Restaurants lose waiting staff to the walk between kitchen and tables. A maker of catering equipment wants to sell and lease them a self-driving tray-carrying robot with a friendly cat face, which takes several tables' orders in one trip. Staff load it, and guests lift their dishes off while seated. It has to pass between chairs, stop for a child's foot, and survive spilt drinks. Anyone nearby must be able to stop it by hand.

It finds its way by its own sensors and by the infrared ceiling markers already fitted in the venues. It must accept the maker's existing charger. Shelves come out for washing without tools.

The maker moulds plastics and works sheet metal. It has no press for stamping or deep drawing, and assembles by hand with ordinary hand tools.

| Need | Target or limit |
|---|---|
| Volume | 4,000 a year |
| Payload | four shelves, 10 kg each |
| Shelf | two 220 mm plates side by side; 150 mm clear above |
| Shelf heights | 300 to 1,100 mm |
| Speed | 1.2 m/s, loaded |
| Stop from full speed, level damp floor | within 1 m |
| Floor | 5° ramps with dishes; 5 mm sills |
| Width, length, height | at most 600, 650, 1,450 mm |
| Mass, empty | at most 70 kg, for two people to lift |
| Power | 25.2 V battery, 50 W average, 13 hours |
| Charger | 29.4 V, 4 A, 5.5 × 2.1 mm plug |
| Spill below the shelves | 0.4 litre held |
| Protection | IP20, indoors |
| Cost to make | 2,800 euros |

## Design

Positions are in millimetres from the floor under the robot's axis: x sideways, y rearward, z up.

**1. What the floor asks of the drive**

Parts and leads weigh about 62 kg empty, so 102 kg loaded, or 1,001 N. A 5° ramp takes 1,001 × sin 5° = 87 N. Rolling adds about 15 N at 1.5 %. On two 165 mm wheels that is 102 / 2 × 0.0825 = 4.2 N m each. Full speed is 139 rpm.

**2. Two driven wheels in the middle, four castors round them**

The robot must turn on the spot between chairs. Steered wheels would need two more motors, so I drive the left and right wheels separately.

- A gearmotor on each side would have to share about 100 mm between wheel and battery with the suspension. A direct-drive hub motor sits inside the wheel instead.
- The motor is rated at 5 N m, 5 A and 0.8 ohm. At 1 N m per amp, full speed and rated torque need 14.5 + 4 = 18.5 V. An empty pack still gives 23 V.
- Two ball bearings, 6003 and 6002, carry each wheel on a fixed C45 axle. In a sideways skid at a dry floor's friction of 0.6, 160 N of load acts 29 mm outside the rocker and 96 N of grip acts at the tread. On a 15 mm shank with a 7 mm bore that gives (160 × 29 + 96 × 82.5) / 316 = 40 MPa.

**3. Keeping the tyres down without letting the dishes nod**

With all six wheels rigid, a castor on a sill can lift a drive wheel. Springing everything lets the shelves pitch in a stop, and costs four more arms and dampers. The cost aim settles it: the castors are plain bought units fixed to the frame, and only the drive wheels are sprung.

- Each wheel trails on a 132 mm die-cast rocker and moves about 12.5 mm each way.
- The spring gives 6.3 N/mm × 17.7 mm = 112 N. Through the levers that is 112 × 153 / 129 = 133 N at the tyre, and about 27 N of wheel and rocker makes 160 N.
- The pivot is only 55 mm above the floor. Braking therefore takes just 55 / 129 = 0.43 N off the tyre per newton.
- At a damp floor's friction of 0.3 the two tyres brake with 85 N. Stopping 102 kg from 1.2 m/s takes 73 J / 85 N = 0.86 m.
- Front castors stand 190 mm apart and rear ones 290 mm, under folded steel bridges.

**4. Shelves open on both sides**

One rear column with cantilevered shelves would look light, but its foot would carry 4 × 98 N × 0.208 m = 82 N m of bending, most of which a second column takes away. Four corner posts would block the plates. I use a front and a rear column, so each shelf rests on two rails and slides out to either side.

- Two 20 × 40 mm aluminium uprights stand in each column. Two flat ties under each raised shelf join the columns into one frame.
- The shelves stand 185 mm apart, which leaves 154 mm clear under the ties. Some 213 mm apart, the top one would reach 976 mm, and the neck would overhang a strip of it about 40 mm deep.
- Trays are 510 × 405 mm ribbed PC-ABS. The rail's flange holds them down, and an acetal latch drops a 5 mm peg into the rim. A finger lifts it.
- Each tray's lights are potted in its rim for washing, and fed through a sprung contact in the front rail.
- One tray and one rail extrusion serve every level, for cost.

**5. Seeing chair legs, seats and feet**

A scanner in the head would look over the chairs. I hang the lidar in a 47.5 mm slot under the waist, and four short posts carry the load across the slot. Two depth cameras low in front look 25° up at seats and table edges. A third, in the neck, looks 40° down. A camera in the crown reads the ceiling markers.

The bumper floats on three shoulder screws with 4 mm of travel, against a safety edge that switches at 2 mm. Cut level, its upper lip would thin to a feather toward both ends and could cut a hand. It slopes down there instead and ends 1.5 mm thick, with its corners scraped round.

**6. A face that can take a slap**

The 10.1 inch touch screen leans back 40°. The stop button sits on top of the head, where a palm comes down hard. A ring under it stands on a folded steel frame stiffened by two 6 mm cheeks, so the plastic skin does not carry the blow.

The button opens the drive relay's coil circuit, and a second contact makes the drive board short the motor windings. Without power, relays short them.

**7. Skins**

Steel 1 mm thick weighs 7.9 kg/m² and would need drawing to these shapes, for which there is no press. ABS 3 mm thick weighs about 3.2 kg/m² and moulds them directly. At 4,000 a year the tools should pay, which the costing must still show. Long mouldings get gaps and upright slots, because they grow more than the metal behind them.

The deck under the shelves is dished 3 mm, with a flat floor of about 0.148 m² and sloping sides, so it holds at least 0.44 litre. Foam tape seals its edge.

**8. Power and leads**

With eight cells in parallel the pack would hold 645 Wh, which 50 W empties in 12.9 h before any losses. It has ten: 32 Ah, or 806 Wh. Its 70 cells stand on 130 × 185 mm, between socket and grip. It slides in from the rear onto a floating socket. Motor leads leave through the hollow axles with a slack loop. The trunk passes a 48 mm bushed hole in the upper deck. Leads climb the front column to sensors and head, and the rear column to a rear-facing display and the antennas.

**Making**

- Plates, bridges, frames: laser-cut and folded steel. Bridge feet are drilled after folding, so bends do not shift the holes.
- Posts, uprights, rails, pivot brackets: sawn aluminium extrusions.
- Rockers, hubs, hub covers: die-cast A380, machined at their seats.
- Axles and pivot pins: turned and ground C45.
- Shells, liners, trays, covers: injection moulded, with draft along the opening direction. The tall column shells are fed in the middle, flatted and painted.
- Bought: motor parts, bearings, tyres, castors, dampers, battery, computer, sensors, display, switches.

**Assembly and service**

1. Build the motors and suspension on the bench.
2. Fit pivots, rockers, posts, castor bridges, battery hood and low cameras to the base plate.
3. Add skirts and bumper. Clamp the motors in from below, then fit the drive board on its hatch.
4. Fit base top, visor, waist floor, then the upper deck with its uprights.
5. Fit lidar, front shell and electronics, then rear shell and liner.
6. Fit neck, crown, head liner and front liner.
7. Fit rails from the top down, plugging each contact first. Slide in deck cover, trays and battery.

Motors and drive board come out downward. The deck cover lifts and slides out sideways to reach the control board, computer and amplifier.

**Check against the brief**

| Target | Verdict |
|---|---|
| 4,000 a year | not shown: the processes suit it, but moulding cycles and assembly hours have still to be worked out |
| 10 kg a shelf | to be tested; loaded sway is estimated at 5 Hz |
| Two 220 mm plates | met: mat 487 × 382 mm |
| 150 mm clear | met: 154 mm at the ties; 150 mm above the top mat, the neck still stands about 8 mm ahead of it |
| Shelf heights | met: 336 to 891 mm |
| 1.2 m/s | met: 18.5 V needed of 23 V |
| Stop within 1 m | to be tested: 0.86 m of braking is calculated, which leaves about 0.11 s to react. If that is too short, the drive springs must press harder |
| 5° ramp | torque met, 4.2 of 5 N m; wet grip to be tested, above all at the ramp's foot, where the drive wheels hang about 7 mm lower and press less |
| 5 mm sill | to be tested; about 830 N is estimated on one castor, whose rating must cover it. Missed from a standstill on a damp floor: against a square sill the two front castors need about (1,001 - 320) / 2 × 0.64 = 218 N of push, and the tyres grip with about 110 N. A run-up, or more load on the drive wheels, must be worked out |
| Size | met: 537 × 565 × 1,290 mm; the wider hubs may add 63 mm of width, the deeper bumper 85 mm of length |
| Mass | met: 62 kg, which leaves 8 kg for brakes, anti-roll bar and a deeper bumper |
| 13 hours | to be tested without brakes, missed with them: 806 / 50 = 16.1 h before any losses, which leaves 806 / 13 - 50 = 12 W for losses and for holding the brakes off. Two brakes of this size draw about 40 W at full voltage and 10 W held at half, which leaves 2 W for losses. That is too little for converters and an ageing pack: it needs cells of more than 3.2 Ah, and a 13-hour run must still show that they are enough |
| Charger | met: 7 cells × 4.2 V = 29.4 V, and a 5.5 × 2.1 mm jack fused at 5 A for its 4 A |
| Spill | met: 0.44 litre, standing level; missed on a 5° ramp, where the floor falls 354 × tan 5° = 31 mm and the dish is 3 mm deep. A deeper dish or a drain is needed |
| IP20 | to be tested |
| Hand stop | met on the level: at full speed each shorted motor brakes with up to 14.5 / 0.8 = 18 N m, and its tyre grips with only 3.5 N m on a damp floor; missed on a 5° ramp, where the loaded robot creeps on |
| Stop for a child's foot | missed: the bumper gives only 4 mm, 2 mm of it after switching. The sensors slow the robot before it touches: near people the controller keeps to 0.2 m/s, or 0.1 m/s down a ramp. After switching the bumper must still give 0.86 × (0.2 / 1.2)² = 0.024 m, or on a wet ramp 0.51 J / (85 + 15 - 87) N = 0.039 m, plus 0.02 m, or 0.01 m down a ramp, for each 0.1 s of reaction. A bumper that deep has still to be worked out, and adds length. Its lower edge, now 29.5 mm above the floor, must also come down, because a child's toes can pass under it |
| Tool-free shelves, ceiling markers | shelves met: a finger frees the latch; markers to be tested: the crown's camera has still to be matched to those in the venues |
| Cost | not costed; plain castors, repeated trays and rails serve it, but parts, tools and labour must be added up against the 2,800 euros before release |

These weak spots remain:

- On a wet ramp, 85 N of braking and 15 N of rolling drag barely beat the 87 N slope. The controller therefore slows to 0.4 m/s before every ramp on its map, and from there the spare 13 N stops the robot in 8.2 J / 13 N = 0.6 m. The tyres have a soft wet-grip tread of 60 Shore A, which wears sooner than a hard one; it must still be tested fully loaded on a wet ramp.
- With windings shorted, the loaded robot still creeps down a 5° ramp: 3.6 A × 0.8 ohm = 2.9 V, or 0.24 m/s before rolling drag. Each drive wheel needs a 5 N m spring-applied brake, released only by current that the stop button cuts: 10 / 0.0825 = 121 N against 87 N. Only 2 mm are free between hub and rocker, so the hub must widen to hold it.
- A sideways push of about (608 - 320) × 0.12 / 0.891 = 39 N at the empty robot's top shelf is estimated to lift one side's castors. Beyond that the drive springs resist. An anti-roll bar must join the rockers, soft enough to keep both tyres down on a 5 mm sill, and a toppling test must follow; at most it holds 39 + 320 × 0.2 / 0.891 = 111 N.
- The controller holds the empty robot's acceleration under 1 m/s².

The brakes with their wider hubs, the anti-roll bar and the deeper, lower bumper are not in the model that follows. They hold up release, as do the trials of the tyres and of the limits on speed and acceleration, because people could be hurt without them. The deck's deeper dish or drain, the larger cells and the climb over a sill from a standstill have also still to be worked out.

design.py (build123d, millimetres) builds the pieces and their assembly, and ends with product, the parts list, where each made piece names the folder of its shop programs. Part 1 of 4:

FILE: design.py
"""Cat-faced restaurant delivery robot. It faces -y; +x is its left side."""
import functools
import math

from build123d import *


# Mouldings
RADIUS = 268.5  # base, waist and both columns lie on this cylinder
WALL = 3
GAP, GLUE = 0.3, 0.05
DRAFT = 1
SHUT_OFF = 3  # the lean of a notch's sides, along which core and cavity shut
COVE = WALL / 2  # the radius in a corner between two walls
GATE_RELIEF, GATE_SINK = 8, 0.7  # width and depth of the room that a seat leaves for the stub of a sprue
RIB = 1.8
BOSS_D, PILOT_D, CLEAR_D = 7.5, 2.7, 4  # for 3.5 mm thread-forming screws
WELL_D, WELL_WALL, WELL_FLOOR = 8.5, 2, 2.5
LENS_T, LENS_LEDGE = 1.5, 2  # a lens is bonded on a ledge, in a rebate a GAP larger all round

# Base
SKIRT_Z, SKIRT_TOP, SKIRT_FOOT_R, SKIRT_FLANGE_R = 33, 149, 262.5, 237
SKIRT_SCREW_R, SKIRT_SCREW_ANGLES = 245, {-1: (11, 46, 82), 1: (20, 66, 84)}  # each side of the middle, in front and behind
SKIRT_HOLE_D = 5  # wide enough for the moulding's shrinkage to stray
SKIRT_EDGE = SKIRT_TOP - 0.5  # it stays clear of the base top however plate, posts and skirt stray
BASE_TOP, SLOT_TOP = 168, 215.5
FLOOR_GATE, BASE_TOP_GATE = (0, 0, SLOT_TOP), (0, 15, SLOT_TOP)  # on the faces with which waist floor and base top meet
BASE_RIM = [(RADIUS, SKIRT_TOP + GAP), (RADIUS - 0.5, 154, 6), (257, BASE_TOP, 6)]
SHOULDER = [(RADIUS - 1.5, SKIRT_TOP + GAP), (RADIUS - 2, 172, 40), (240, SLOT_TOP)]
NECK = [(52, -134, 12), (184, -2, 20), (198, 42, 12), (300, 100), (300, 300)]
NECK_DRAFT = 3
RIM_RIB_ANGLES, RIM_RIB_R, RIM_RIB_Z = (58, 87, 93, 125, 156), 250, 141  # they back the skirts' top edge
NECK_SCREWS = [(x * s, y) for x, y in ((160, 20), (70, 190)) for s in (1, -1)]
ARCH_FOOT, ARCH_HEAD, ARCH_TOP = (238, 64), (231, 24), 193
GRILLE_AT, GRILLE_Z, GRILLE_HOLES, GRILLE_PITCH, GRILLE_D = (92, -90), 192, (10, 5), 6.5, 3.5
PIP_AT, PIP_D, PIP_H = (65, -235), 10, 1.2
BUMPER_SHIFT, BUMPER_TRAVEL = 12, 4
BUMPER_PIN_D, BUMPER_PLAY, BUMPER_RIB_X = 6, 0.5, (-190, -100, 0, 100, 190)
BUMPER_SCREW_ANGLES, BUMPER_WAY_D = (-55, 0, 55), 13  # its own screws, and the holes that clear the heads of the skirt's
BUMPER_Z, BUMPER_SHOULDER, BUMPER_THREAD = SKIRT_Z - WALL - BUMPER_PLAY, 2 * WALL + BUMPER_PLAY, 5
BUMPER_PROFILE = [(245, 88), (261, 84, 4), (271, 47, 14), (268, BUMPER_Z, 6)]
BUMPER_END = [(-82, 45), (-102, 73.6), (-195, 81.8), (-255, 84)]  # (y, z): it slopes off toward its ends, where its upper lip would thin to under 1.5
EDGE_Z, EDGE_SIZE, EDGE_ARC, EDGE_PRESS, EDGE_LEAD_X, EDGE_LEAD_D = 48, (8, 14), 52, 0.5, -42, 4  # the safety edge behind the bumper
VISOR_OUTLINE = [(13, 129, 14), (36, 109, 14), (141, 109, 12), (168, 146, 8), (180, 147, 3), (180, 180)]
VISOR_WALL, VISOR_NOTCH = 2.2, [(11, 131, 8), (36, 111, 8), (140, 111, 8), (169, 151)]
VISOR_COVE = 1  # in the corners of its scoops
EYE_ANGLE, EYE_FLOOR_R, EYE_SHIFT, EYE_Z, EYE_WINDOW = 18, 260, -7, 131, (72, 17)
EYE_TILT, EYE_NOTCH = 25, (145, 156)  # both cameras look up at seats and table edges; the base top's rim makes room for their scoops
HATCH_HALF, HATCH_Z = 80, (58, 169)
POD_HALF, POD_Z, POD_PROUD = 90, (52, 180), 14.5
CLIP_Z, CLIP_W, CLIP_BARB, CLIP_SLOT, POD_RIB_X, POD_GRIP = 110, 24, 0.7, 2.4, 55, (60, 271)

# Waist and columns: half widths and heights of their edges
WAIST_Z, WAIST_TOP, SEAM_Z = 222, 299, 993
SEAM_GAP, SHELL_GAP, LINER_GAP = 1.5, 1.2, 0.5  # room for the long mouldings to stray and grow on the metal frame
FRONT_EDGE = [(200, WAIST_TOP), (176, 301), (158, 307), (144, 320), (135, 345), (129, 410), (125, 500), (125, 600), (130, 770), (138, 890), (146, SEAM_Z - SEAM_GAP)]
REAR_EDGE = [(205, WAIST_TOP), (184, 301), (167, 307), (154, 320), (145, 347), (139, 410), (136, 500), (136, 600), (141, 770), (147, 890), (150, 980),
             (146, 1040), (126, 1088), (90, 1116), (45, 1127), (0, 1129)]
LINER_Y, LINER_ROUND, LINER_FOOT = 208, 10, 292
LINER_BEVEL = {-1: 25, 1: 35}
LINER_SCREWS = {-1: [(100, 386), (100, 653), (100, 930)], 1: [(130, 307), (120, 386), (120, 653), (120, 790), (95, 1092)]}
LINER_BOSS_H, LINER_SLOT, LINER_BOLT_D = 14, 5.6, 8  # upright slots and wide holes take up the liners' length
LINER_PANEL, LINER_PANEL_Z, LINER_GROOVE = (168, 660), 720, (1.6, 0.8)
SHELL_RIB_Z, SHELL_RIB_Y = (320, 450, 580, 710, 840, 960), 255
WAIST_TABS, WAIST_SCREW_Z, WAIST_TAB_TOP = {-1: (195, 164), 1: (150, 200)}, 250, 259  # x and y of the front and the rear pair
DECK_PAD_AT, DECK_PAD = (218, 40), (22, 30)
DECK_WELL_AT, DECK_WELL, DECK_PILLAR = ((60, -140), (60, 150)), (10, 10), 65
DECK_EDGE, DECK_RIM, DECK_SINK, DECK_SLOPE, DECK_RIB_Z = 4.5, 8, 3, 20, 288  # the cover is dished for half a litre of spills
SEAL_GAP, SEAL_T = 3, 4.2
PANEL_Y, PANEL_Z, PANEL_SIZE = 260, 258, (120, 44)
PANEL_HOLES = {"key": (-36, 19.2), "jack": (0, 8.2), "power": (36, 19.2)}
MATRIX_Z, MATRIX_WINDOW, MATRIX_Y, MATRIX_SCREW_X = 1052, (130, 48), 241, 76
STRIP_R, STRIP_W, STRIP_ARC = 251, 8, 98

# Trays
TRAY_TOPS = (336, 521, 706, 891)  # 150 clear under the ties, and under the neck
TRAY_SIZE, TRAY_CORNER, TRAY_H, TRAY_RIM, TRAY_SINK, TRAY_EDGE = (510, 405), 140, 18, 10, 4, 2.6
TRAY_RIB_PITCH = (50, 90)
TRAY_LIP_X, TRAY_LIP = 249, (110, 12)
CATCH_Z, CATCH_D, CATCH_LENGTH, CATCH_BALL, CATCH_NOTCH = -12, 10, 16, 8, 6  # ball plunger behind and contact in front, below the tray's top
CATCH_COLLAR, CATCH_PRESS = 11, 0.05  # both are pressed in up to a countersunk collar
CONTACT_BLOCK = (36, 24, 10)
PLUG, PLUG_SINK, PLUG_LOOP = (7, 4.5, 11), 6, 45  # the contact's plug, how deep it sits, and the loop of spare lead under it
CHANNEL_W, CHANNEL_WALL, CHANNEL_END = 8.6, 1.8, 161  # the potted channel in the tray's rim: from the edge, its inner wall, and its rear ends
RESIN_Z, TAPE_Z = -17, (-15, -7)
LIGHT_HALF, LIGHT_H = 155, 12
MAT_T, MAT_RIB_PITCH = 2, 14
BRACKET_LENGTH, BRACKET_T, BRACKET_LEDGE, BRACKET_LIP = 280, 5, 32, 12
BRACKET_KEEP, BRACKET_PLAY = (11, 3), 0.5  # a flange over the tray's rim
FLANGE_TOP, LEDGE_Z = BRACKET_PLAY + BRACKET_KEEP[1], -TRAY_H - BRACKET_T
TIE, TIE_SCREW_Y, TIE_HEAD_D, TIE_SINK = (20, 410, 8), (11, 25), 9, 0.7  # two bars join the rails of each raised tray; screws from the liner's face
PEG_AT, PEG_D, PEG_REACH, PEG_SLOT = (90, 11), 5, 3.5, (5.6, 6.4)  # the tray latch's peg, along the rail and from the liner's face
PEG_NECK_D, PEG_HOLE_D = 6, 6.6  # the rail's flange backs the peg's neck, and leaves its tip room to swing up
TRAY_LATCH_SCREWS, TRAY_LATCH_SCREW_Z, TRAY_LATCH_PAD = (26, 38), 7.5, (21, 52, 3.5)  # along the rail; the pad's ends and thickness
TRAY_LATCH_ARM, TRAY_LATCH_TAB = (9, 2.5), (16, 6)  # width and thickness; length and rise
BRACKET_SCREW_Z = -8  # below the tray's top
SENSOR_Z, SENSOR_SCREW_X, SENSOR_Y = 40, 37, 219  # above the tray's top
EMITTER_X, PORT_X, PORT_MOUTH, HORN_WALL = 18.5, 23.5, (18, 11), 1.6  # two emitters and the receiver between them each look through a horn
SENSOR_PORTS = ((-PORT_X, -EMITTER_X, (6.5, 8)), (0, 0, (9, 8)), (PORT_X, EMITTER_X, (6.5, 8)))  # x of mouth and throat, and the throat's size
SENSOR_WINDOW = (21, 15, 3)  # width, height and corners

# Head: plan outlines (x, y) from chin to tail, side lines (y, z)
HEAD_PLAN = [(0, -282), (50, -280), (96, -273), (127, -259), (149, -233), (157, -200), (160, -150), (160, -90), (157, -25), (149, 35), (130, 105), (98, 155), (52, 176), (0, 181)]
NECK_PLAN = [(x, -math.sqrt(RADIUS ** 2 - x ** 2)) for x in (0, 48, 90, 120, 143)] + [(153, -196), (157, -150), (157, -90), (154, -25), (146, 35), (127, 104), (96, 153), (51, 173), (0, 178)]
HEAD_WALL = 4  # the melt has to run right round the band
BELLY_WALL = 2.5
HEAD_JOINTS = (3, 6, 9)  # points of the plan, counted from the tail, at which the skin's patches meet
CHIN_Z = (1005, 1068)  # the neck flares out between these heights
BAND_TOP = [(-330, 1000), (-282, 1063), (-240, 1119), (-200, 1169), (-155, 1217), (-110, 1240), (-60, 1247), (20, 1243), (100, 1230), (180, 1212), (260, 1192)]
BAND_FOOT = [(-227, 940), (-224, SEAM_Z), (-212, 1055), (-189, 1112), (-153, 1172), (-108, 1207), (-40, 1222), (30, 1221), (100, 1213), (180, 1200), (260, 1184)]
BELLY = [(-209, 940), (-208, SEAM_Z), (-198, 1051), (-177, 1106), (-143, 1163), (-102, 1196), (-38, 1209), (30, 1208), (100, 1202), (180, 1192), (260, 1179)]
FACE_FOOT, FACE_TILT, FACE_LENGTH = (-274, 1089), 40, 196
CROWN_LINE = [(-135, 1250), (-118, 1255), (-98, 1257), (-80, 1258), (-55, 1258), (-25, 1257), (20, 1255), (100, 1244), (180, 1225), (260, 1200)]
EAR_LINE = [(-131, 1256), (-114, 1272), (-99, 1285), (-83, 1287), (-58, 1272), (-28, 1256), (20, 1250), (100, 1239), (180, 1220), (260, 1195)]
EAR_ROOT_X, EAR_TIP_X = 86, 142
CROWN_LEAN, CROWN_ROUND = (4, 15), 4  # at the chin and behind the face
CROWN_BOSSES, CROWN_BOSS_Z = [(x, y) for x in (82, -82) for y in (-75, 70)], 1226
BELLY_GATE, BELLY_GATE_WAY = (CROWN_BOSSES[0][0] - 4.1, CROWN_BOSSES[0][1]), 5  # on the back of a well of the head liner, under a hole in the head frame
GLASS_SIZE, GLASS_T, GLASS_SINK, GLASS_FULLNESS = (280, 188), 1.1, 1, (3.2, 5)
LCD_SIZE, LCD_SHIFT = (229, 149, 5), 6  # 10.1 inch panel, 217 x 136 active
THROAT_Z, THROAT_WINDOW = 1040, (108, 25)
TOP_CAMERA_Y, TOP_RING_D, STOP_Y, STOP_DISH_D, TAIL_Y = -23, 90, 62, 54, 146
TAIL_RECESS = (78, 128, 26)  # width, front end and its corners
DISH_COVE = 1  # in the corners of the crown's dishes
STOP_RING_D, STOP_WAY_D = 33, 20
EAR_LIGHT = (136, -100, 8, 40)  # x, y, width, length

# Frame
PLATE_Z, PLATE_T, PLATE_R = SKIRT_Z + WALL, 6, 254
PLATE_TOP, PLATE_BREAK = PLATE_Z + PLATE_T, 0.4
FLOOR_T, DECK_T = 3.5, 6
DECK_Z = SLOT_TOP + FLOOR_T
DECK_TOP = DECK_Z + DECK_T
DECK_FRONT = [(98, -235, 10), (176, -172, 6), (176, -147, 4), (185, -147, 4)]
DECK_REAR = [(140, 183, 4), (131, 183, 4), (131, 208, 6), (98, 235, 10)]
DECK_SIDE, DECK_TAB_W = (248, 50, 40), 20
UPRIGHT, UPRIGHT_VOID, UPRIGHT_PORT, UPRIGHT_X = (40, 20), (16, 12), 13, 70  # 20 x 40 profile with two M6 screw ports
UPRIGHT_Y = LINER_Y + WALL + UPRIGHT[1] / 2
POST_AT = ((32, -105), (120, 64))
POSTS = [(x * s, y) for x, y in POST_AT for s in (1, -1)]
TRUNK_AT, TRUNK_D = (0, -52), 48
VENT_AT, STRIP_FEED = (110, -160), (STRIP_R, 20)
SUNK_D = 13.4  # countersunk M6 screws centre the posts and uprights
FRAME_T, FRAME_HALF, FRAME_RISER_Y, FRAME_DEPTH = 3, 95, -239, 10
FRAME_Z, FRAME_BACK, TONGUE_SCREW_X, TONGUE_SCREW_Y = SEAM_Z + WALL, 84, 43, (-216, -227)
CHEEK_T, CHEEK_EDGE = 6, [(-204, 1053), (-183, 1110), (-148, 1169), (-105, 1202), (-38, 1214), (30, 1213), (FRAME_BACK, 1211)]
CHEEK_TAB_Z, CHEEK_TAB_W = (1020, 1085), 12
THROAT_HINGE_Z, THROAT_TILT, THROAT_REACH, THROAT_SPACER = 1094, 40, 15, 20
LCD_SCREWS = [(x, v) for x in (30, -30) for v in (-30, 60)]
TOUCH_AT, TOUCH_T = [(120, -92), (-120, -92), (0, -108)], 2.5
ELECTRODE_D, ELECTRODES = 10, {"Left ear": 55, "Right ear": 55, "Brow": 32}  # free lengths; fitted, they are 44 and 25
TOP_SENSOR_AT = (0, 22, 1218)

# Wheels and suspension
WHEEL_X, WHEEL_D, WHEEL_W = 200, 165, 45
AXLE_Z = WHEEL_D / 2
WHEEL_WELL, AXLE_WAY = (58, 172), (121, -24, 32)  # a motor drops out through them
CASTER_X, CASTER_Y, CASTER_WELL_D = 95, 178, 112
REAR_CASTER_X, REAR_CASTER_Y = 145, 140  # as far out as they can swivel between tyre and skirt
CASTER_AT = {-1: (CASTER_X, -CASTER_Y), 1: (REAR_CASTER_X, REAR_CASTER_Y)}
CASTER_D, CASTER_W, CASTER_TRAIL, CASTER_PLATE, CASTER_HOLES = 63, 24, 20, (60, 2.5), 46
ROCKER_ARM, ROCKER_TILT, SWING = 132, 12, 5.5  # a long arm from a low pivot, so that braking takes little load off the tyre; 12.5 each way at the wheel
PIVOT_X, PIVOT_D, PIVOT_LENGTH, PIVOT_BOSS_D = 170, 12, 40, 23
ARM_COS, ARM_SIN = math.cos(math.radians(ROCKER_TILT)), math.sin(math.radians(ROCKER_TILT))
PIVOT_Y, PIVOT_Z = -ROCKER_ARM * ARM_COS, AXLE_Z - ROCKER_ARM * ARM_SIN
BUSH_D, BUSH_FLANGE = 14, 1  # ISO 3547
CLEVIS_GAP, CLEVIS_LEG, CLEVIS_THROAT, CLEVIS_BACK, CLEVIS_H = PIVOT_LENGTH + 2 * BUSH_FLANGE + 0.4, 6, 12.5, 13, 28
CLEVIS_HOLE_Y, CLEVIS_SCREW, DOWEL_X, DOWEL_D, DOWEL_LENGTH = -CLEVIS_THROAT - CLEVIS_BACK / 2, 6.5, 19, 5, 16  # from the middle of the pivot
DIAMOND_LAND, DIAMOND_W = 1.5, 4  # the relieved end of each bracket's second pin
DIAMOND_SHANK_D, DIAMOND_COLLAR_D, DIAMOND_COLLAR_T = 5.02, 8, 1.5  # its p6 shank and its collar
COLLAR_SEAT_D, COLLAR_SEAT_DEPTH = 10, 1.8  # at both pins' holes, so that one bracket serves left and right
ROCKER_PLAN = [(154, -ROCKER_ARM, 2), (186, -ROCKER_ARM, 2), (186, -110, 10), (169, -84, 20), (169, 23, 3), (131, 23, 3), (131, -50, 20), (154, -110, 20)]
ROCKER_NODES = [(156, -110), (167, -85), (144.5, -80), (167, -50), (133, -50), (167, -21), (133, -21)]  # its ribs zigzag between them
ROCKER_WALL, ROCKER_DRAFT, ROCKER_HUB, ROCKER_TAIL, TAIL_ARM = 4, 1.5, (129, 171), (155, 169), 33
ROCKER_H, ROCKER_NOSE_H, ROCKER_RAMP = 24, 9, (-128, -92)
ROCKER_NOSE_POCKET = [(156, -121), (184, -121), (184, -111), *ROCKER_NODES[1::-1]]
SADDLE_POCKET, SADDLE_FLOOR = (30, 38), 6.5
CLAMP_X, CLAMP_SIZE, CLAMP_T, CLAMP_HOLES, CLAMP_GAP = sum(ROCKER_HUB) / 2, (32.4, 40), 8, (18, 27), 0.6
BUFFER_X, BUFFER_ARM, BUFFER_D, BUFFER_DOME = 153, 62, 25, 25
DAMPER_X, DAMPER_EYE_W, DAMPER_BOLT = 142.5, 24.6, (8, 25, 11)  # ISO 7379: shoulder's diameter and length, thread's length
DAMPER_LOW, DAMPER_HIGH = (TAIL_ARM * ARM_COS, AXLE_Z + TAIL_ARM * ARM_SIN), (POST_AT[1][1] - UPRIGHT_PORT, 194)
DAMPER_LENGTH, SPRING_SEAT, SPRING_PILOT = math.dist(DAMPER_LOW, DAMPER_HIGH), 16, 3
DAMPER_TUBE, DAMPER_ROD = 48, 54
SPRING_D, SPRING_WIRE, SPRING_COILS, SPRING_FREE = 22, 2.5, 8.5, 92  # 6.3 N/mm: each drive wheel bears 160 N, so it skids before the rear casters lift

# Hub motor, along its axle from the wheel's inner face
MOTOR_X = WHEEL_X - WHEEL_W / 2
INNER_BEARING, OUTER_BEARING = (17, 22.8, 35, 10), (15, 20.4, 32, 9)  # 6003 and 6002: bore, inner ring, outside, width
INNER_BEARING_Z, OUTER_BEARING_Z = -2, 33
WAVE_GAP = 0.7  # a wave washer behind the outer bearing takes up the lengths of axle, hub and cover
SHANK_D, SHANK_END, FLAT_DEPTH, FLAT_Z, LEAD_D, LEAD_Z, LEAD_EXIT_D = 15, -52, 1.5, (-44, -11), 7, 13, 6
COLLAR_D, STATOR_SEAT_D, STATOR_SEAT_Z = 22, 20, 17
KEY_W, KEY_Z, KEY_SINK = 6, (17.5, 31.5), 3.5  # DIN 6885 A 6 x 6 x 14
STATOR_D, STATOR_Z, SLOTS, POLES = 105, (14, 36), 27, 30
HUB_D, MAGNET_D, MAGNET_Z, COVER_T, HUB_DRAFT = 132, 120, (11, 37), 4, 1.5
COVER_SCREW_R, COVER_SCREWS = 63, 6
HALL_Z, HALL_R, HALL_ARC, HALL_SCREW = 10, (23, 57), 56, (35, 40)
COVER_FLOOR, TRACK_R, TRACK_W, RING_BORE, RING_T = 3, 28.5, 5, 45, 3.6  # 90 poles of 2 mm pass 0.6 under the encoder's head

# Battery, electronics and sensors
BATTERY_Y, BATTERY_W, BATTERY_H, BATTERY_SKID = (8, 243), 150, 79, 4
BATTERY_PAD, BATTERY_PAD_X, BATTERY_PRESS = (10, 3), 44, 0.5
LATCH_Z, LATCH_T, LATCH_HUB_R, LATCH_ARM, LATCH_TAB = 66, 4, 16, (28, 42), (14, 11)
LATCH_PIVOT, LATCH_PIN_R, LATCH_PIN_D = (8, 4.8), 11, 4
BRIDGE_T, BRIDGE_LEG_X, BRIDGE_LEG_Y, BRIDGE_FOOT, BRIDGE_SCREW = 5, (58, 100), (97, 183), 23, 14
WING_LIP_X, WING_LIP_H, WING_LIP_R = 160, 25, 8  # the lips end short of the skirt and above the swivelling wheels
FRONT_LEG_Y, NOSE_LEG_Y, NOSE_LEG_W = -123, -213, 72
BRIDGE_SPINE, BRIDGE_SCREW_EDGE, BRIDGE_HOLE_D = 52, 10, 5.5
BRIDGE_TOP = AXLE_Z + BRIDGE_T
BAY_T, BAY_END, BAY_FOOT, BAY_SCREW_Y, BAY_GAP = 3, 225, 18, (108, 172), 1.8
SLIDE_STRIP, SLIDE_STRIP_X, SLIDE_STRIP_Z = (15, 190, 1.5), 58, 128
SOCKET_Z, SOCKET_SCREW_X = 135, 26
EYE_CAMERA_DEPTH, MAST_T, MAST_HALF, MAST_SCREW = 29, 2, 12, (12, -198)
CAMERA_SIZE, CAMERA_HOLES = (90, 25, 25), 45
LIDAR_Y, LIDAR_D, LIDAR_H, LIDAR_EAR_R, LIDAR_EAR_T = -188, 72, 41, 42, 3
SPEAKER_AT, SPEAKER_TOP, SPEAKER_EAR = (80, -76), 202.5, 31
BOARD_T, STANDOFF_H, BOARD_MARGIN = 1.6, 8, 5
DRIVE_BOARD, DRIVE_AT = (170, 96), (0, -24)
DRIVE_WAY, CARRIER, CARRIER_T, CARRIER_HOLES = (176, 102), (210, 114), 4, (194, 80)
CONTROL_BOARD, CONTROL_AT, CONTROL_PROP, FUSE_AT, FUSE_PEG_D = (170, 110), (0, 55), (-15.5, 32), (-17, -22), 2.4
COMPUTER, COMPUTER_AT, SINK_H, FAN_T, GUARD_T = (86, 116), (-155, -15), 20, 10, 1.2
AMPLIFIER, AMPLIFIER_AT = (50, 70), (150, -35)
SENSOR_BOARD = (84, 26)
PITCH = {3: 0.5, 4: 0.7, 5: 0.8, 6: 1}


def tan(degrees):
    return math.tan(math.radians(degrees))


def polar(r, degrees):
    """A place r from the robot's axis, so many degrees to the left of straight ahead."""
    return r * math.sin(math.radians(degrees)), -r * math.cos(math.radians(degrees))


def between(table, t):
    """Reads a table of (t, value) rows."""
    for (a, u), (b, v) in zip(table, table[1:]):
        if t <= b:
            break
    return u + (v - u) * (t - a) / (b - a)


def both_sides(half):
    """The whole of an outline that is symmetric about its second axis."""
    return [*half, *((-p[0], *p[1:]) for p in reversed(half) if p[0])]


def outline(corners, plane=Plane.XY):
    """A face through corners (u, v), or (u, v, radius) where they are rounded."""
    points, runs = [Vector(c[0], c[1]) for c in corners], []
    for k, (corner, p) in enumerate(zip(corners, points)):
        a, b = (points[k - 1] - p).normalized(), (points[(k + 1) % len(points)] - p).normalized()
        r, half = corner[2] if len(corner) > 2 else 0, math.radians(a.get_angle(b)) / 2
        runs.append((p + a * r / math.tan(half), p + (a + b).normalized() * (r / math.sin(half) - r), p + b * r / math.tan(half)) if r else (p,))
    edges = []
    for run, following in zip(runs, runs[1:] + runs[:1]):
        if len(run) == 3:
            edges.append(Edge.make_three_point_arc(*run))
        if (run[-1] - following[0]).length > 1e-6:
            edges.append(Edge.make_line(run[-1], following[0]))
    return Face(Wire(edges)).moved(plane.location)


def inset(corners, by):
    """The corners of an anticlockwise outline, moved in square to its sides."""
    points, moved = [Vector(c[0], c[1]) for c in corners], []
    for k, (corner, p) in enumerate(zip(corners, points)):
        a, b = (p - points[k - 1]).normalized(), (points[(k + 1) % len(points)] - p).normalized()
        q = p + Vector(-a.Y - b.Y, a.X + b.X) * (by / (1 + a.dot(b)))
        moved.append((q.X, q.Y, max(corner[2] - math.copysign(1, a.cross(b).Z) * by, 0.5)) if len(corner) > 2 and corner[2] else (q.X, q.Y))
    return moved


def beside(line, by):
    """The points of an open line, moved to its left."""
    ways = [(Vector(*line[min(k + 1, len(line) - 1)]) - Vector(*p)).normalized() if k == 0 else (Vector(*p) - Vector(*line[k - 1])).normalized() for k, p in enumerate(line)]
    ways = [(a + b).normalized() for a, b in zip(ways, ways[1:] + ways[-1:])]
    return [(p[0] - by * w.Y, p[1] + by * w.X) for p, w in zip(line, ways)]


def paces(line):
    """Length along a line of points: sections that share it loft evenly."""
    run = [0.0]
    for a, b in zip(line, line[1:]):
        run.append(run[-1] + math.dist(a, b))
    return run


def oblong(w, h, r=0, u=0, v=0):
    return [(u + a * w / 2, v + b * h / 2, r) for a, b in ((-1, -1), (1, -1), (1, 1), (-1, 1))]


def prism(corners, plane, depth, draft=0):
    """An outline pushed out from a plane; with draft it narrows as it goes."""
    if not draft:
        return Solid.extrude(outline(corners, plane), plane.z_dir * depth)
    far = outline(inset(corners, abs(depth) * tan(draft)), plane.offset(depth))
    return Solid.make_loft([outline(corners, plane).outer_wire(), far.outer_wire()], ruled=True)


def block(x, y, z):
    return Solid.make_box(abs(x[1] - x[0]), abs(y[1] - y[0]), abs(z[1] - z[0]), Plane((min(x), min(y), min(z))))


def turned(profile, y=0):
    """A profile (r, z) revolved about an upright axis."""
    return Solid.revolve(outline(profile, Plane.XZ), 360, Axis.Z).moved(Pos(0, y, 0))


def rod(start, way, length, d, draft=0):
    """A round boss or hole, d across at its start; with draft it widens as it goes."""
    plane = Plane(start, z_dir=way)
    return Solid.make_cone(d / 2, d / 2 + length * tan(draft), length, plane) if draft else Solid.make_cylinder(d / 2, length, plane)


def fin(plane, length, height, thick=RIB):
    """A drafted rib along the plane's x that stands on the plane."""
    return prism(oblong(length, thick), plane, height, 0.6)


def creases(body, sign, least=5):
    """The edges at which a body's faces meet in a ridge (1) or a valley (-1) of more than so many degrees."""
    sides = {}
    for face in body.faces():
        for edge in face.edges():
            sides.setdefault(edge, []).append((face.normal_at(edge @ 0.5), edge % 0.5))
    return [edge for edge, pair in sides.items() if len(pair) == 2 and sign * pair[0][0].cross(pair[1][0]).dot(pair[0][1]) > math.sin(math.radians(least))]


def gate_pocket(at, way):
    """A shallow dish in a face that looks along a way; it clears the gate of the moulding that lies on that face."""
    return rod(Vector(at) - Vector(way) * GATE_SINK, way, 2 * GATE_SINK, GATE_RELIEF, 60)


def level(z, up=1):
    return Plane((0, 0, z), x_dir=(1, 0, 0), z_dir=(0, 0, up))


def facing(y):
    """The plane (x, z) at y; it looks forward."""
    return Plane((0, y, 0), x_dir=(1, 0, 0), z_dir=(0, -1, 0))


def sideways(x):
    """The plane (y, z) at x; it looks to +x."""
    return Plane.YZ.offset(x)


UP, DOWN, AHEAD, BACK = (0, 0, 1), (0, 0, -1), (0, -1, 0), (0, 1, 0)


def tapped(start, way, d, depth):
    """A blind thread, with its tap drill three pitches deeper."""
    core, run = (d - PITCH[d]) / 2, depth + 3 * PITCH[d]
    return turned([(0, 0), (d / 2, 0), (d / 2, depth), (core, depth), (core, run), (0, run + core * tan(31))]).moved(Plane(start, z_dir=way).location)


def flange(edge, width, t, angle):
    """A bend of radius t from an edge of a sheet, and the plane on which the sheet runs on.

    The edge's plane lies on the sheet's underside, with y pointing off the sheet; a positive angle folds up.
    """
    axis = Axis(edge.from_local_coords((0, 0, 2 * t if angle > 0 else -t)), edge.x_dir * math.copysign(1, angle))
    section = outline(oblong(width, t, 0, 0, t / 2), Plane(edge.origin, edge.x_dir, -edge.y_dir))
    turn = lambda v: v.rotate(Axis((0, 0, 0), axis.direction), abs(angle))
    return Solid.revolve(section, abs(angle), axis), Plane(axis.position + turn(edge.origin - axis.position), turn(edge.x_dir), turn(edge.z_dir))


def edge_of(plane, u, v, turn=0):
    """The edge of a sheet at (u, v), looking off it along v, or turned anticlockwise from there."""
    return Plane(plane.from_local_coords((u, v, 0)), plane.x_dir.rotate(Axis((0, 0, 0), plane.z_dir), turn), plane.z_dir)


def leaf(plane, width, length, t, r=0):
    """The flat part of a flange, with its far corners rounded."""
    return prism([(-width / 2, 0), (width / 2, 0), (width / 2, length, r), (-width / 2, length, r)], plane, t)


def corner_holes(size, at=(0, 0)):
    return hole_pattern((size[0] - 2 * BOARD_MARGIN, size[1] - 2 * BOARD_MARGIN), at)


def hole_pattern(pitch, at):
    return [(at[0] + a * pitch[0] / 2, at[1] + b * pitch[1] / 2) for a in (1, -1) for b in (1, -1)]


def mirrored(*places):
    return [(s * p[0], *p[1:]) for p in places for s in (1, -1)]


# ---------------------------------------------------------------- Base covers
def skirt_radius(z):
    return between([(SKIRT_Z, SKIRT_FOOT_R), (SKIRT_TOP, RADIUS)], z)


def skirt_body(depth=0):
    """The solid inside the skirt, depth under its skin."""
    lean = (RADIUS - SKIRT_FOOT_R) / (SKIRT_TOP - SKIRT_Z)
    return turned([(0, SKIRT_Z + depth), (SKIRT_FOOT_R - depth + lean * depth, SKIRT_Z + depth, 6 - depth), (RADIUS - depth + lean * 40, SKIRT_TOP + 40), (0, SKIRT_TOP + 40)])


def skirt_notch(side, grow=0):
    """The opening for the visor's scoops in front, for the battery behind."""
    half = VISOR_NOTCH if side < 0 else [(HATCH_HALF - 2, HATCH_Z[0], 6), (HATCH_HALF, SKIRT_TOP + 2)]
    return prism(inset(both_sides(half), -grow), facing(side * 150), -side * 200)


def caster_notches(side, grow=0):
    return [rod((x, y, SKIRT_Z - 1), UP, WALL + 2 + grow, CASTER_WELL_D - 2 + 2 * grow) for x, y in mirrored(CASTER_AT[side])]


def skirt(side):
    """Half of the white skirt, with a flange under the base plate."""
    with BuildPart() as part:
        add(skirt_body())
        add(skirt_body(WALL), mode=Mode.SUBTRACT)
        add(prism([(side * GAP, SKIRT_Z - 1), (side * 300, SKIRT_Z - 1), (side * 300, SKIRT_EDGE), (side * GAP, SKIRT_EDGE)], sideways(-300), 600), mode=Mode.INTERSECT)
        add([rod((0, 0, SKIRT_Z - 1), UP, WALL + 2, 2 * SKIRT_FLANGE_R), skirt_notch(side)], mode=Mode.SUBTRACT)
        add(caster_notches(side), mode=Mode.SUBTRACT)
        add([rod((x, y, SKIRT_Z - 1), UP, WALL + 2, SKIRT_HOLE_D) for x, y in skirt_screws(side)], mode=Mode.SUBTRACT)
        if side < 0:  # the shoulders of the bumper's screws pass through to the plate
            add([rod((x, y, SKIRT_Z - 1), UP, WALL + 2, BUMPER_PIN_D + 1) for x, y in bumper_screws()], mode=Mode.SUBTRACT)
    return part.part


def skirt_screws(side):
    return mirrored(*((x, -side * y) for x, y in (polar(SKIRT_SCREW_R, a) for a in SKIRT_SCREW_ANGLES[side])))


def make_front_skirt():
    with BuildPart() as part:
        add(skirt(-1))
        add(rod((EDGE_LEAD_X, -250, EDGE_Z), AHEAD, 20, EDGE_LEAD_D), mode=Mode.SUBTRACT)  # the safety edge's lead
    return part.part


def make_rear_skirt():
    return skirt(1)


def bumper_body(depth=0):
    return turned(inset([(-depth, BUMPER_PROFILE[-1][1]), *BUMPER_PROFILE[::-1], (-depth, BUMPER_PROFILE[0][1] + 60)], depth)[1:-1] + [(0, 150), (0, BUMPER_PROFILE[-1][1] + depth)], -BUMPER_SHIFT)


def bumper_screws():
    return [polar(SKIRT_SCREW_R, a) for a in BUMPER_SCREW_ANGLES]


def bumper_holes():
    """(x, y, d): they are wider than the screws' shoulders and heads by the bumper's travel, so that it gives to a touch from any side."""
    return [(x, y - BUMPER_TRAVEL / 2, d) for places, d in ((bumper_screws(), BUMPER_PIN_D + BUMPER_TRAVEL), (skirt_screws(-1)[:4], BUMPER_WAY_D)) for x, y in places]


def bumper_wells():
    """(x, y, d): the front casters swivel clear in them wherever the bumper stands in its travel."""
    return [(x, y - BUMPER_TRAVEL / 2, CASTER_WELL_D - 2 + BUMPER_TRAVEL) for x, y in mirrored(CASTER_AT[-1])]


def bumper_room(grow=0):
    """What the bumper's upper edge keeps clear of."""
    return skirt_body(-GAP - grow).moved(Pos(0, -BUMPER_TRAVEL - BUMPER_PLAY)) & block((-300, 300), (-300, 300), (SKIRT_Z + 10, 200))


def bumper_moulding():
    """A band round the front, with a flange under the skirt and five ribs that bear on the safety edge."""
    with BuildPart() as part:
        add(bumper_body())
        add(bumper_body(WALL), mode=Mode.SUBTRACT)
        add(prism([(BUMPER_END[0][0], 20), *BUMPER_END, (-300, BUMPER_END[-1][1]), (-300, 20)], sideways(-300), 600), mode=Mode.INTERSECT)
        add(bumper_room(), mode=Mode.SUBTRACT)
        crest = rod((0, 0, 20), UP, 60, 2 * (skirt_radius(EDGE_Z) + EDGE_SIZE[0] - EDGE_PRESS))
        add([(prism(oblong(RIB, EDGE_SIZE[1] - 4, 0, x, EDGE_Z), facing(-math.sqrt(RADIUS ** 2 - x ** 2)), 20, -0.5) & bumper_body(WALL / 2)) - crest for x in BUMPER_RIB_X])
        add(rod((0, 0, 20), UP, 20, 2 * SKIRT_FLANGE_R), mode=Mode.SUBTRACT)
        add([rod((x, y, 20), UP, SKIRT_Z - 19.9, d) for x, y, d in bumper_wells()], mode=Mode.SUBTRACT)
    return part.part


def make_bumper():
    """It floats on three screws whose shoulders seat on the steel base plate, and the safety edge pushes it forward."""
    with BuildPart() as part:
        add(bumper_moulding())
        add([rod((x, y, 20), UP, 15, d) for x, y, d in bumper_holes()], mode=Mode.SUBTRACT)
    return part.part


def rim_profile(rim, depth):
    """A wall of the base top with the level above it, depth under the skin; it runs on below the rim."""
    (r0, z0), (r1, z1) = rim[0][:2], rim[1][:2]
    low = z0 - 10 if depth else z0
    moved = inset([(0, low), (r0 + (r0 - r1) * (z0 - low) / (z1 - z0), low), *rim[1:], (0, rim[-1][1])], depth)
    corner = (*moved[-2][:2], WALL) if depth == WALL else moved[-2]
    return [(0, low), (moved[1][0], low), *moved[2:-2], corner, (0, moved[-1][1])]


@functools.cache
def base_top_body(depth=0):
    """Plinth, neck and wheel arches as one solid, depth under the skin."""
    neck = inset(both_sides(NECK), depth - (BASE_TOP - 130) * tan(NECK_DRAFT))
    arches = [outline(inset(oblong(2 * x, 2 * y, 10), depth * 1.3), level(z - depth * (z > BASE_TOP))).outer_wire()
              for (x, y), z in ((ARCH_FOOT, BASE_TOP - 4), (ARCH_HEAD, ARCH_TOP))]
    with BuildPart() as part:
        add(turned(rim_profile(SHOULDER, depth)))
        add(prism(neck, level(130), 100, NECK_DRAFT), mode=Mode.INTERSECT)
        add(turned(rim_profile(BASE_RIM, depth)))
        add(Solid.make_loft(arches, ruled=True))
        if depth in (0, WALL):
            fillet([e for e in creases(part.part, 1 if depth else -1, 25) if e.bounding_box().max.Z > BASE_TOP - 10], COVE)
    return part.part


def grille_plane(side):
    """On the neck's slanted wall, looking out level."""
    return Plane((side * GRILLE_AT[0], GRILLE_AT[1], GRILLE_Z), x_dir=(1, side, 0), z_dir=(side, -1, 0))


def grille_pins(side):
    columns, rows = GRILLE_HOLES
    places = [((i - (columns - 1) / 2) * GRILLE_PITCH, (j - (rows - 1) / 2) * GRILLE_PITCH) for i in range(columns) for j in range(rows)]
    plane = grille_plane(side)
    return [rod(plane.from_local_coords((u, v, -7)), plane.z_dir, 14, GRILLE_D) for u, v in places]


def post_openings(z):
    return [prism(oblong(UPRIGHT[1] + 1, UPRIGHT[0] + 1, 2, x, y), level(z - 1), WALL + 2) for x, y in POSTS] + [rod((*TRUNK_AT, z - 1), UP, WALL + 2, TRUNK_D + 1)]


def rim_rib(angle):
    """Hangs from the base top's rim, inside the skirt."""
    inside, rim = RADIUS - WALL - 0.5, SKIRT_TOP + GAP
    blade = prism(oblong(RADIUS - RIM_RIB_R, 1.4, 0, (RADIUS + RIM_RIB_R) / 2), level(RIM_RIB_Z), SLOT_TOP - RIM_RIB_Z, -0.5)
    lead_in = prism([(inside - 2, RIM_RIB_Z - 1), (RADIUS + 2, RIM_RIB_Z - 1), (RADIUS + 2, rim), (inside, rim), (inside - 0.2, RIM_RIB_Z + 3)], facing(5), 10)
    return (blade - lead_in).rotate(Axis.Z, angle - 90) & base_top_body(WALL / 2)


def make_base_top():
    """The silver top of the base: the floor of the lidar slot, and the neck behind the lidar."""
    ceiling = SLOT_TOP - WALL
    with BuildPart() as part:
        add(base_top_body())
        add(base_top_body(WALL), mode=Mode.SUBTRACT)
        add([rim_rib(side * angle) for angle in RIM_RIB_ANGLES for side in (1, -1)])
        add([turned([(0, 0), (PIP_D / 2, 0), (PIP_D / 4, PIP_H, 3), (0, PIP_H)]).moved(Pos(x, y, BASE_TOP)) for x, y in mirrored(PIP_AT)])
        add([rod((x, y, ceiling - 10), UP, 11, BOSS_D, DRAFT) for x, y in NECK_SCREWS])
        add([rod((x, y, SPEAKER_TOP), UP, ceiling + 1 - SPEAKER_TOP, BOSS_D, DRAFT) for x, y in speaker_screws()])
        add([rod((x, y, ceiling - 11), UP, 15, PILOT_D) for x, y in NECK_SCREWS], mode=Mode.SUBTRACT)
        add([rod((x, y, SPEAKER_TOP - 1), UP, ceiling + 2 - SPEAKER_TOP, PILOT_D) for x, y in speaker_screws()], mode=Mode.SUBTRACT)
        add([*post_openings(ceiling), gate_pocket(FLOOR_GATE, UP)], mode=Mode.SUBTRACT)
        add(grille_pins(1) + grille_pins(-1), mode=Mode.SUBTRACT)
        add(base_top_notches(), mode=Mode.SUBTRACT)
    return part.part


def base_top_notches(grow=0):
    """For the battery behind, and for the visor's scoops in front."""
    return [prism(inset(both_sides([(half + 40 * tan(SHUT_OFF), z - 40), (half, z, 3)]), -grow), facing(end * 450), end * 250) for end, (half, z) in ((1, (HATCH_HALF, HATCH_Z[1])), (-1, EYE_NOTCH))]


def eye_plane(side, depth=0, tilt=EYE_TILT):
    """The floor of a scoop in the visor, at the middle of its window."""
    x, y = polar(1, side * EYE_ANGLE)
    plane = Plane((x * EYE_FLOOR_R, y * EYE_FLOOR_R, EYE_Z), x_dir=(-y, x, 0), z_dir=(x, y, tan(tilt))).offset(-depth)
    return plane.shift_origin(plane.from_local_coords((side * EYE_SHIFT, 0, 0)))


@functools.cache
def visor_body(depth=0):
    """A skin over skirt and rim with a faceted scoop for each camera, depth under its outside."""
    lean = (RADIUS - SKIRT_FOOT_R) / (SKIRT_TOP - SKIRT_Z)
    wall = [(RADIUS - lean * (SKIRT_TOP - 90), 90), (RADIUS + lean * 6, 155, 6), (250, 177)]
    moved = inset([(0, 90), *wall, (0, 177)], depth - VISOR_WALL - GLUE)[1:-1]
    with BuildPart() as part:
        add(turned([(0, moved[0][1]), *moved, (0, moved[-1][1])]))
        for side in (1, -1):
            floor = [(-41, -10, 4), (48, -10, 4), (62, 10, 4), (-52, 10, 4)]
            mouth = [(-46, -16, 6), (78, -16, 6), (100, 25, 6), (-64, 25, 6)]
            rings = [outline([(side * u, v, r) for u, v, r in inset(ring, -depth * k)], plane).outer_wire() for ring, plane, k in ((floor, eye_plane(side, depth), 0.7), (mouth, eye_plane(side, -13, 0), 1.3))]
            add(Solid.make_loft(rings, ruled=True), mode=Mode.SUBTRACT)
        if depth in (0, VISOR_WALL):
            fillet([e for e in creases(part.part, 1 if depth else -1) if not e.is_closed], VISOR_COVE)
    return part.part


def eye_opening(side, grow=0):
    """A camera's opening, cut straight back."""
    centre = eye_plane(side).origin
    w, h = EYE_WINDOW[0] - 8 + 2 * grow, EYE_WINDOW[1] - 4 + 2 * grow
    return prism(oblong(w, h, h / 2, centre.X, EYE_Z), facing(-200), 100)


def make_visor():
    """The plated, spectacle-shaped mask of the two chassis cameras."""
    with BuildPart() as part:
        add(visor_body())
        add(visor_body(VISOR_WALL), mode=Mode.SUBTRACT)
        add(prism(both_sides(VISOR_OUTLINE[:-1] + [(VISOR_OUTLINE[-1][0], BASE_TOP + 2)]), facing(-120), 200), mode=Mode.INTERSECT)
        add([eye_opening(1), eye_opening(-1)], mode=Mode.SUBTRACT)
    return part.part


def make_eye_window():
    """Black to the eye, clear to infrared."""
    with BuildPart() as part:
        with BuildSketch():
            SlotOverall(*EYE_WINDOW)
        extrude(amount=LENS_T)
    return part.part


def back_of_base(shift, depth):
    wall = [(SKIRT_FOOT_R, SKIRT_Z), (RADIUS, 172, 40), (SHOULDER[-1][0] + 2, SLOT_TOP)]
    moved = inset([(0, SKIRT_Z), *wall, (0, SLOT_TOP)], depth)[1:-1]
    return turned([(0, moved[0][1]), *moved, (0, moved[-1][1])], shift)


@functools.cache
def pod_body(depth=0):
    sides = inset(oblong(2 * POD_HALF + 6, POD_Z[1] - POD_Z[0] + 6, 16, 0, sum(POD_Z) / 2), depth)
    with BuildPart() as part:
        add(prism(sides, facing(215), -80, 4))
        add(back_of_base(POD_PROUD, depth), mode=Mode.INTERSECT)
        if depth == WALL:
            fillet([e for e in creases(part.part, 1, 25) if e.center().Y > BATTERY_Y[1]], COVE)
    return part.part


def hatch_seat(grow=0):
    """The skirt and the shoulder above it, on which the battery cover's rim lies."""
    wall = [(SKIRT_FOOT_R, SKIRT_Z), (RADIUS, SKIRT_TOP), (RADIUS - 1, 172, 40), (SHOULDER[-1][0] + 1, SLOT_TOP)]
    return turned([(0, SKIRT_Z), *((r + GLUE + grow, *rest) for r, *rest in wall), (0, SLOT_TOP)])

def hatch_grip(grow=0):
    """A notch for the fingers in the cover's lower rim."""
    return prism(oblong(POD_GRIP[0] + 2 * grow, 20, 0, 0, POD_Z[0] - 5), facing(POD_GRIP[1] + grow), 30, -SHUT_OFF)


def clip_corner():
    """The inner corner of the hatch's side, behind which a clip catches."""
    z = CLIP_Z - CLIP_W / 2
    x = between([(HATCH_Z[0], HATCH_HALF - 2), (SKIRT_TOP + 2, HATCH_HALF)], z)
    return x, math.sqrt((skirt_radius(z) - WALL) ** 2 - x ** 2)


def hatch_clip(side):
    """A springy arm, with a barb that leads in at 20 degrees and lets go at 45."""
    x, y = clip_corner()
    face, lead = x - GAP, (CLIP_BARB + GAP) / tan(20)
    root = face - GAP - 30 * tan(SHUT_OFF - DRAFT)  # the arm leans with the side of its window
    section = [(face - GAP, y + 30), (face, y + GAP), (x + CLIP_BARB, y - CLIP_BARB), (face, y - CLIP_BARB - lead), (face - RIB + GAP, y - CLIP_BARB - lead), (root - RIB, y + 30)]
    taper = prism(oblong(400, CLIP_W, 0, 0, CLIP_Z), facing(y + 30), 40, 0.6)
    return prism([(side * u, v) for u, v in section], level(CLIP_Z - CLIP_W), 2 * CLIP_W) & taper


def clip_window(side):
    """A slot beside a clip, through which its barb is moulded."""
    x, y = clip_corner()
    return prism(oblong(CLIP_SLOT, CLIP_W + GAP, 0, side * (x - GAP - 0.1 + CLIP_SLOT / 2), CLIP_Z), facing(y - CLIP_BARB), -40, -SHUT_OFF)


def make_battery_cover():
    """Clips into the battery's hatch and pulls off by hand; two ribs centre it."""
    with BuildPart() as part:
        add(pod_body())
        add([pod_body(WALL), hatch_seat(), hatch_grip(), clip_window(1), clip_window(-1)], mode=Mode.SUBTRACT)
        ribs = [prism(oblong(RIB - 0.3, HATCH_Z[1] - HATCH_Z[0] - 1, 0, x, sum(HATCH_Z) / 2), facing(BATTERY_Y[1] + 9), -35, -0.5) for x in (POD_RIB_X, -POD_RIB_X)]
        add([feature & pod_body(WALL / 2) for feature in [*ribs, hatch_clip(1), hatch_clip(-1)]])
    return part.part


# ---------------------------------------------------------------- Waist and columns
def waist_floor_body(depth=0):
    return turned([(0, SLOT_TOP + depth), (RADIUS - 6 - depth * 0.4, SLOT_TOP + depth, 5 - depth), (RADIUS + 4 - depth * 1.4, SLOT_TOP + 10), (0, SLOT_TOP + 10)])


def strip_arc(w, z0, z1, arc=STRIP_ARC):
    """The sweep of the light strip under the waist."""
    section = outline(oblong(w, z1 - z0, 0, STRIP_R, (z0 + z1) / 2), Plane.XZ)
    return Solid.revolve(section, 2 * arc, Axis.Z).rotate(Axis.Z, -90 - arc)


def vent_slots(z, depth):
    return [prism(oblong(40, 6, 3, side * VENT_AT[0], VENT_AT[1] + k * 12), level(z), depth) for side in (1, -1) for k in range(-2, 3)]


def make_waist_floor():
    """The ceiling of the lidar slot."""
    with BuildPart() as part:
        add(waist_floor_body())
        add([waist_floor_body(FLOOR_T), block((-300, 300), (-300, 300), (WAIST_Z - GAP, 300))], mode=Mode.SUBTRACT)
        add(strip_arc(STRIP_W + 0.6, SLOT_TOP - 1, SLOT_TOP + 0.8), mode=Mode.SUBTRACT)
        add(post_openings(SLOT_TOP) + vent_slots(SLOT_TOP - 1, WALL + 2), mode=Mode.SUBTRACT)
        add(rod((0, LIDAR_Y, SLOT_TOP - 1), UP, WALL + 2, LIDAR_D + 1), mode=Mode.SUBTRACT)
        add([rod((x, y, SLOT_TOP - 1), UP, WALL + 2, CLEAR_D) for x, y in NECK_SCREWS], mode=Mode.SUBTRACT)
        add(rod((*STRIP_FEED, SLOT_TOP - 1), UP, WALL + 2, 7), mode=Mode.SUBTRACT)
        add(gate_pocket(BASE_TOP_GATE, DOWN), mode=Mode.SUBTRACT)
    return part.part


def deck_ring(depth, z0, z1, draft=DRAFT):
    """The deck cover's outline at z0, depth inside its edge; with draft it narrows upward."""
    r, half = RADIUS - WALL - SEAL_GAP - depth, LINER_Y - SEAL_GAP - depth
    return rod((0, 0, z0), UP, z1 - z0, 2 * r, -draft) & prism(oblong(600, 2 * half), level(z0), z1 - z0, draft)


def deck_dish(depth=0):
    """The hollow that holds spills, depth under the skin."""
    floor = WAIST_TOP - DECK_SINK - depth
    return deck_ring(DECK_RIM + DECK_SLOPE, floor, floor + DECK_SINK + 0.5, -math.degrees(math.atan2(DECK_SLOPE, DECK_SINK)))


def deck_screws():
    return mirrored(DECK_PAD_AT, *DECK_WELL_AT)


def deck_wells(grow, z0, z1, draft):
    """The wells of the cover's screws; the two at the sides are the pads that show."""
    sizes = [DECK_PAD] * 2 + [DECK_WELL] * 2 * len(DECK_WELL_AT)
    return [prism(inset(oblong(*size, 3, x, y), -grow), level(z0), z1 - z0, draft) for size, (x, y) in zip(sizes, deck_screws())]


def make_deck_cover():
    """The black deck under the lowest tray. It is shallow enough to lift and slide out under the brackets, and lays the boards open."""
    seat, under, low = DECK_TOP + DECK_PILLAR, WAIST_TOP - DECK_SINK - WALL, WAIST_TOP - DECK_EDGE
    with BuildPart() as part:
        add(deck_ring(0, low, WAIST_TOP))
        add(deck_ring(WALL, low - 1, WAIST_TOP - WALL), mode=Mode.SUBTRACT)
        add(deck_dish(WALL))
        add(deck_dish(), mode=Mode.SUBTRACT)
        depth = under + 0.5 - DECK_RIB_Z
        ribs = [fin(Plane((x, 0, under + 0.5), x_dir=BACK, z_dir=DOWN), 600, depth) for x in (-180, -100, 0, 100, 180)]
        ribs += [fin(Plane((0, y, under + 0.5), x_dir=(1, 0, 0), z_dir=DOWN), 600, depth - 0.5) for y in (-120, -40, 70, 130)]
        add([rib & deck_ring(DECK_RIM + DECK_SLOPE + 3, DECK_RIB_Z - 1, WAIST_TOP, -2) for rib in ribs])
        add(deck_wells(WELL_WALL, seat, under + 1, -DRAFT) + deck_wells(WELL_WALL + 1, under + 2, WAIST_TOP, 15))
        add(deck_wells(0, seat + WELL_FLOOR, WAIST_TOP + 1, -DRAFT), mode=Mode.SUBTRACT)
        add([rod((x, y, seat - 1), UP, 5, 4.5) for x, y in deck_screws()], mode=Mode.SUBTRACT)
    return part.part


def column_edge(side):
    return FRONT_EDGE if side < 0 else REAR_EDGE


def column_face(side):
    """A white shell as seen from straight ahead or behind."""
    edge, plane = column_edge(side), facing(side * SHELL_GAP / 2)
    points = [plane.from_local_coords(p) for p in both_sides(edge)]
    half = len(edge)
    if side < 0:
        curves = [Edge.make_spline(points[:half]), Edge.make_line(points[half - 1], points[half]), Edge.make_spline(points[half:])]
    else:
        curves = [Edge.make_spline(points)]
    corners = [points[-1], *(plane.from_local_coords(p) for p in ((-300, WAIST_TOP), (-300, WAIST_Z), (300, WAIST_Z), (300, WAIST_TOP))), points[0]]
    return Face(Wire(curves + [Edge.make_line(a, b) for a, b in zip(corners, corners[1:])]))


@functools.cache
def column_body(side, depth=0):
    """The cylinder of waist and columns; the rear one has the switch panel sunk into it."""
    with BuildPart() as part:
        add(rod((0, 0, 150), UP, 1050, 2 * (RADIUS - depth)))
        if side > 0:
            add(prism(inset(oblong(*PANEL_SIZE, 10, 0, PANEL_Z), -depth * 0.8), facing(PANEL_Y - depth), -20, -15), mode=Mode.SUBTRACT)
    return part.part


def liner_screws(side):
    """Where each screw of a liner draws it onto a boss of the white shell."""
    return mirrored(*((x, side * round(math.sqrt((RADIUS - WALL) ** 2 - x ** 2) - LINER_BOSS_H), z) for x, z in LINER_SCREWS[side]))


def waist_screws(side):
    """On the outer faces of the deck's tabs."""
    x, y = WAIST_TABS[side]
    return mirrored((x, side * y, WAIST_SCREW_Z))


def screw_wells(seats, way, grow=0, floor=WELL_FLOOR):
    """Wells that open along a way, each with a floor on its seat."""
    return [rod(Vector(seat) + Vector(way) * floor, way, 40, WELL_D + 2 * grow, DRAFT) for seat in seats]


def shell_bosses(side):
    """Tip and depth of pilot of each boss inside a white shell."""
    tips = liner_screws(side) + (mirrored((MATRIX_SCREW_X, MATRIX_Y, MATRIX_Z)) if side > 0 else waist_screws(side))
    return [(tip, math.sqrt((RADIUS - WALL + 0.5) ** 2 - (abs(tip[0]) + PILOT_D / 2) ** 2) - abs(tip[1])) for tip in tips]


def matrix_opening(grow=0):
    return prism(inset(oblong(*MATRIX_WINDOW, 12, 0, MATRIX_Z), -grow), facing(280), 30)


def column_shell(side):
    """Half of the waist and the outside of a column, in one piece; two ribs hang it on the deck's tabs until it is screwed."""
    way = (0, side, 0)
    with BuildPart() as part:
        add(Solid.extrude(column_face(side), Vector(way) * 300))
        add(column_body(side), mode=Mode.INTERSECT)
        add(column_body(side, WALL), mode=Mode.SUBTRACT)
        ribs = [prism(oblong(200, RIB - 0.3, 0, 0, z), facing(side * SHELL_RIB_Y), -side * 15, -0.8) for z in SHELL_RIB_Z]
        ribs += [prism(oblong(DECK_TAB_W, RIB - 0.3, 0, x, WAIST_TAB_TOP + RIB / 2), facing(y - side * DECK_T), -side * 40, -0.5) for x, y, _ in waist_screws(side)]
        bosses = [rod(tip, way, 30, BOSS_D, DRAFT) for tip, _ in shell_bosses(side)]
        wells = screw_wells(waist_screws(side), way, WELL_WALL, 0) if side > 0 else []
        add([feature & column_body(side, WALL / 2) for feature in ribs + bosses + wells])
        add([rod(tip, way, depth, PILOT_D) for tip, depth in shell_bosses(side)], mode=Mode.SUBTRACT)
        if side > 0:
            add(screw_wells(waist_screws(side), way) + [rod(seat, way, 5, 4.5) for seat in waist_screws(side)], mode=Mode.SUBTRACT)
            add([rod((x, PANEL_Y - 6, PANEL_Z), way, 10, d) for x, d in PANEL_HOLES.values()], mode=Mode.SUBTRACT)
            add([matrix_opening(-LENS_LEDGE - GAP), matrix_opening() - column_body(side, LENS_T + GLUE)], mode=Mode.SUBTRACT)
    return part.part


def make_front_shell():
    return column_shell(-1)


def make_rear_shell():
    return column_shell(1)


def make_matrix_lens():
    """A dark lens, flush in the rear shell."""
    with BuildPart() as part:
        add(matrix_opening(-GAP))
        add(column_body(1), mode=Mode.INTERSECT)
        add(column_body(1, LENS_T), mode=Mode.SUBTRACT)
    return part.part


@functools.cache
def liner_body(side, depth=0):
    """A flat face with bevels that run back to the white shell's edge, depth under the skin."""
    edge, lean, rings = column_edge(side), tan(LINER_BEVEL[side]), []
    edge = [(edge[0][0] + 25, WAIST_TOP - 4), *edge[1:]] + ([(149, SEAM_Z + 40)] if side < 0 else [])
    pace = paces(both_sides(edge))
    for y in (LINER_Y + depth, RADIUS + 5):
        half = []
        for x, z in edge:
            out = Vector(x, max(z - 980, 0) * (side > 0)).normalized() * (y - math.sqrt((RADIUS - WALL) ** 2 - x ** 2)) * lean
            half.append((x + out.X, z + out.Y))
        points = [Vector(x, side * y, z) for x, z in beside(both_sides(half), depth * math.hypot(1, lean))]
        n = len(edge)
        curves = [Edge.make_spline(points, parameters=pace)] if side > 0 else [
            Edge.make_spline(points[:n], parameters=pace[:n]), Edge.make_line(points[n - 1], points[n]), Edge.make_spline(points[n:], parameters=pace[n:])]
        corners = [points[-1], Vector(points[-1].X, side * y, 250), Vector(points[0].X, side * y, 250), points[0]]
        rings.append(Wire(curves + [Edge.make_line(a, b) for a, b in zip(corners, corners[1:])]))
    with BuildPart() as part:
        add(Solid.make_loft(rings, ruled=True))
        fillet([e for e in part.edges() if e.length > 600 and abs(abs(e.center().Y) - LINER_Y - depth) < 0.01], LINER_ROUND - depth)
    return part.part


def sensor_rebates(grow=0):
    """The seats of the windows over the tray sensors, with a black land between each two."""
    return [prism(inset(oblong(*SENSOR_WINDOW, x, z), -GAP - grow), facing(1 - LINER_Y), 1 + LENS_T + grow) for z in sensor_heights() for x, _, _ in SENSOR_PORTS]


def sensor_horns(plane, length, grow=0):
    """Three funnels that flare out from a sensor board's face: their walls let no light from the emitters reach the receiver inside the robot."""
    return [Solid.make_loft([outline(inset(corners, -grow), on).outer_wire() for corners, on in ((oblong(*throat, 1, root), plane), (oblong(*PORT_MOUTH, 2, x), plane.offset(length)))], ruled=True)
            for x, root, throat in SENSOR_PORTS]


def liner_horns(grow=0):
    return [horn for z in sensor_heights() for horn in sensor_horns(Plane((0, -SENSOR_Y, z), (1, 0, 0), BACK), SENSOR_Y - LINER_Y - LENS_T, grow)]


def make_sensor_window():
    """Closes one horn; black to the eye, clear to infrared."""
    with BuildPart() as part:
        with BuildSketch():
            RectangleRounded(*SENSOR_WINDOW)
        extrude(amount=LENS_T)
    return part.part
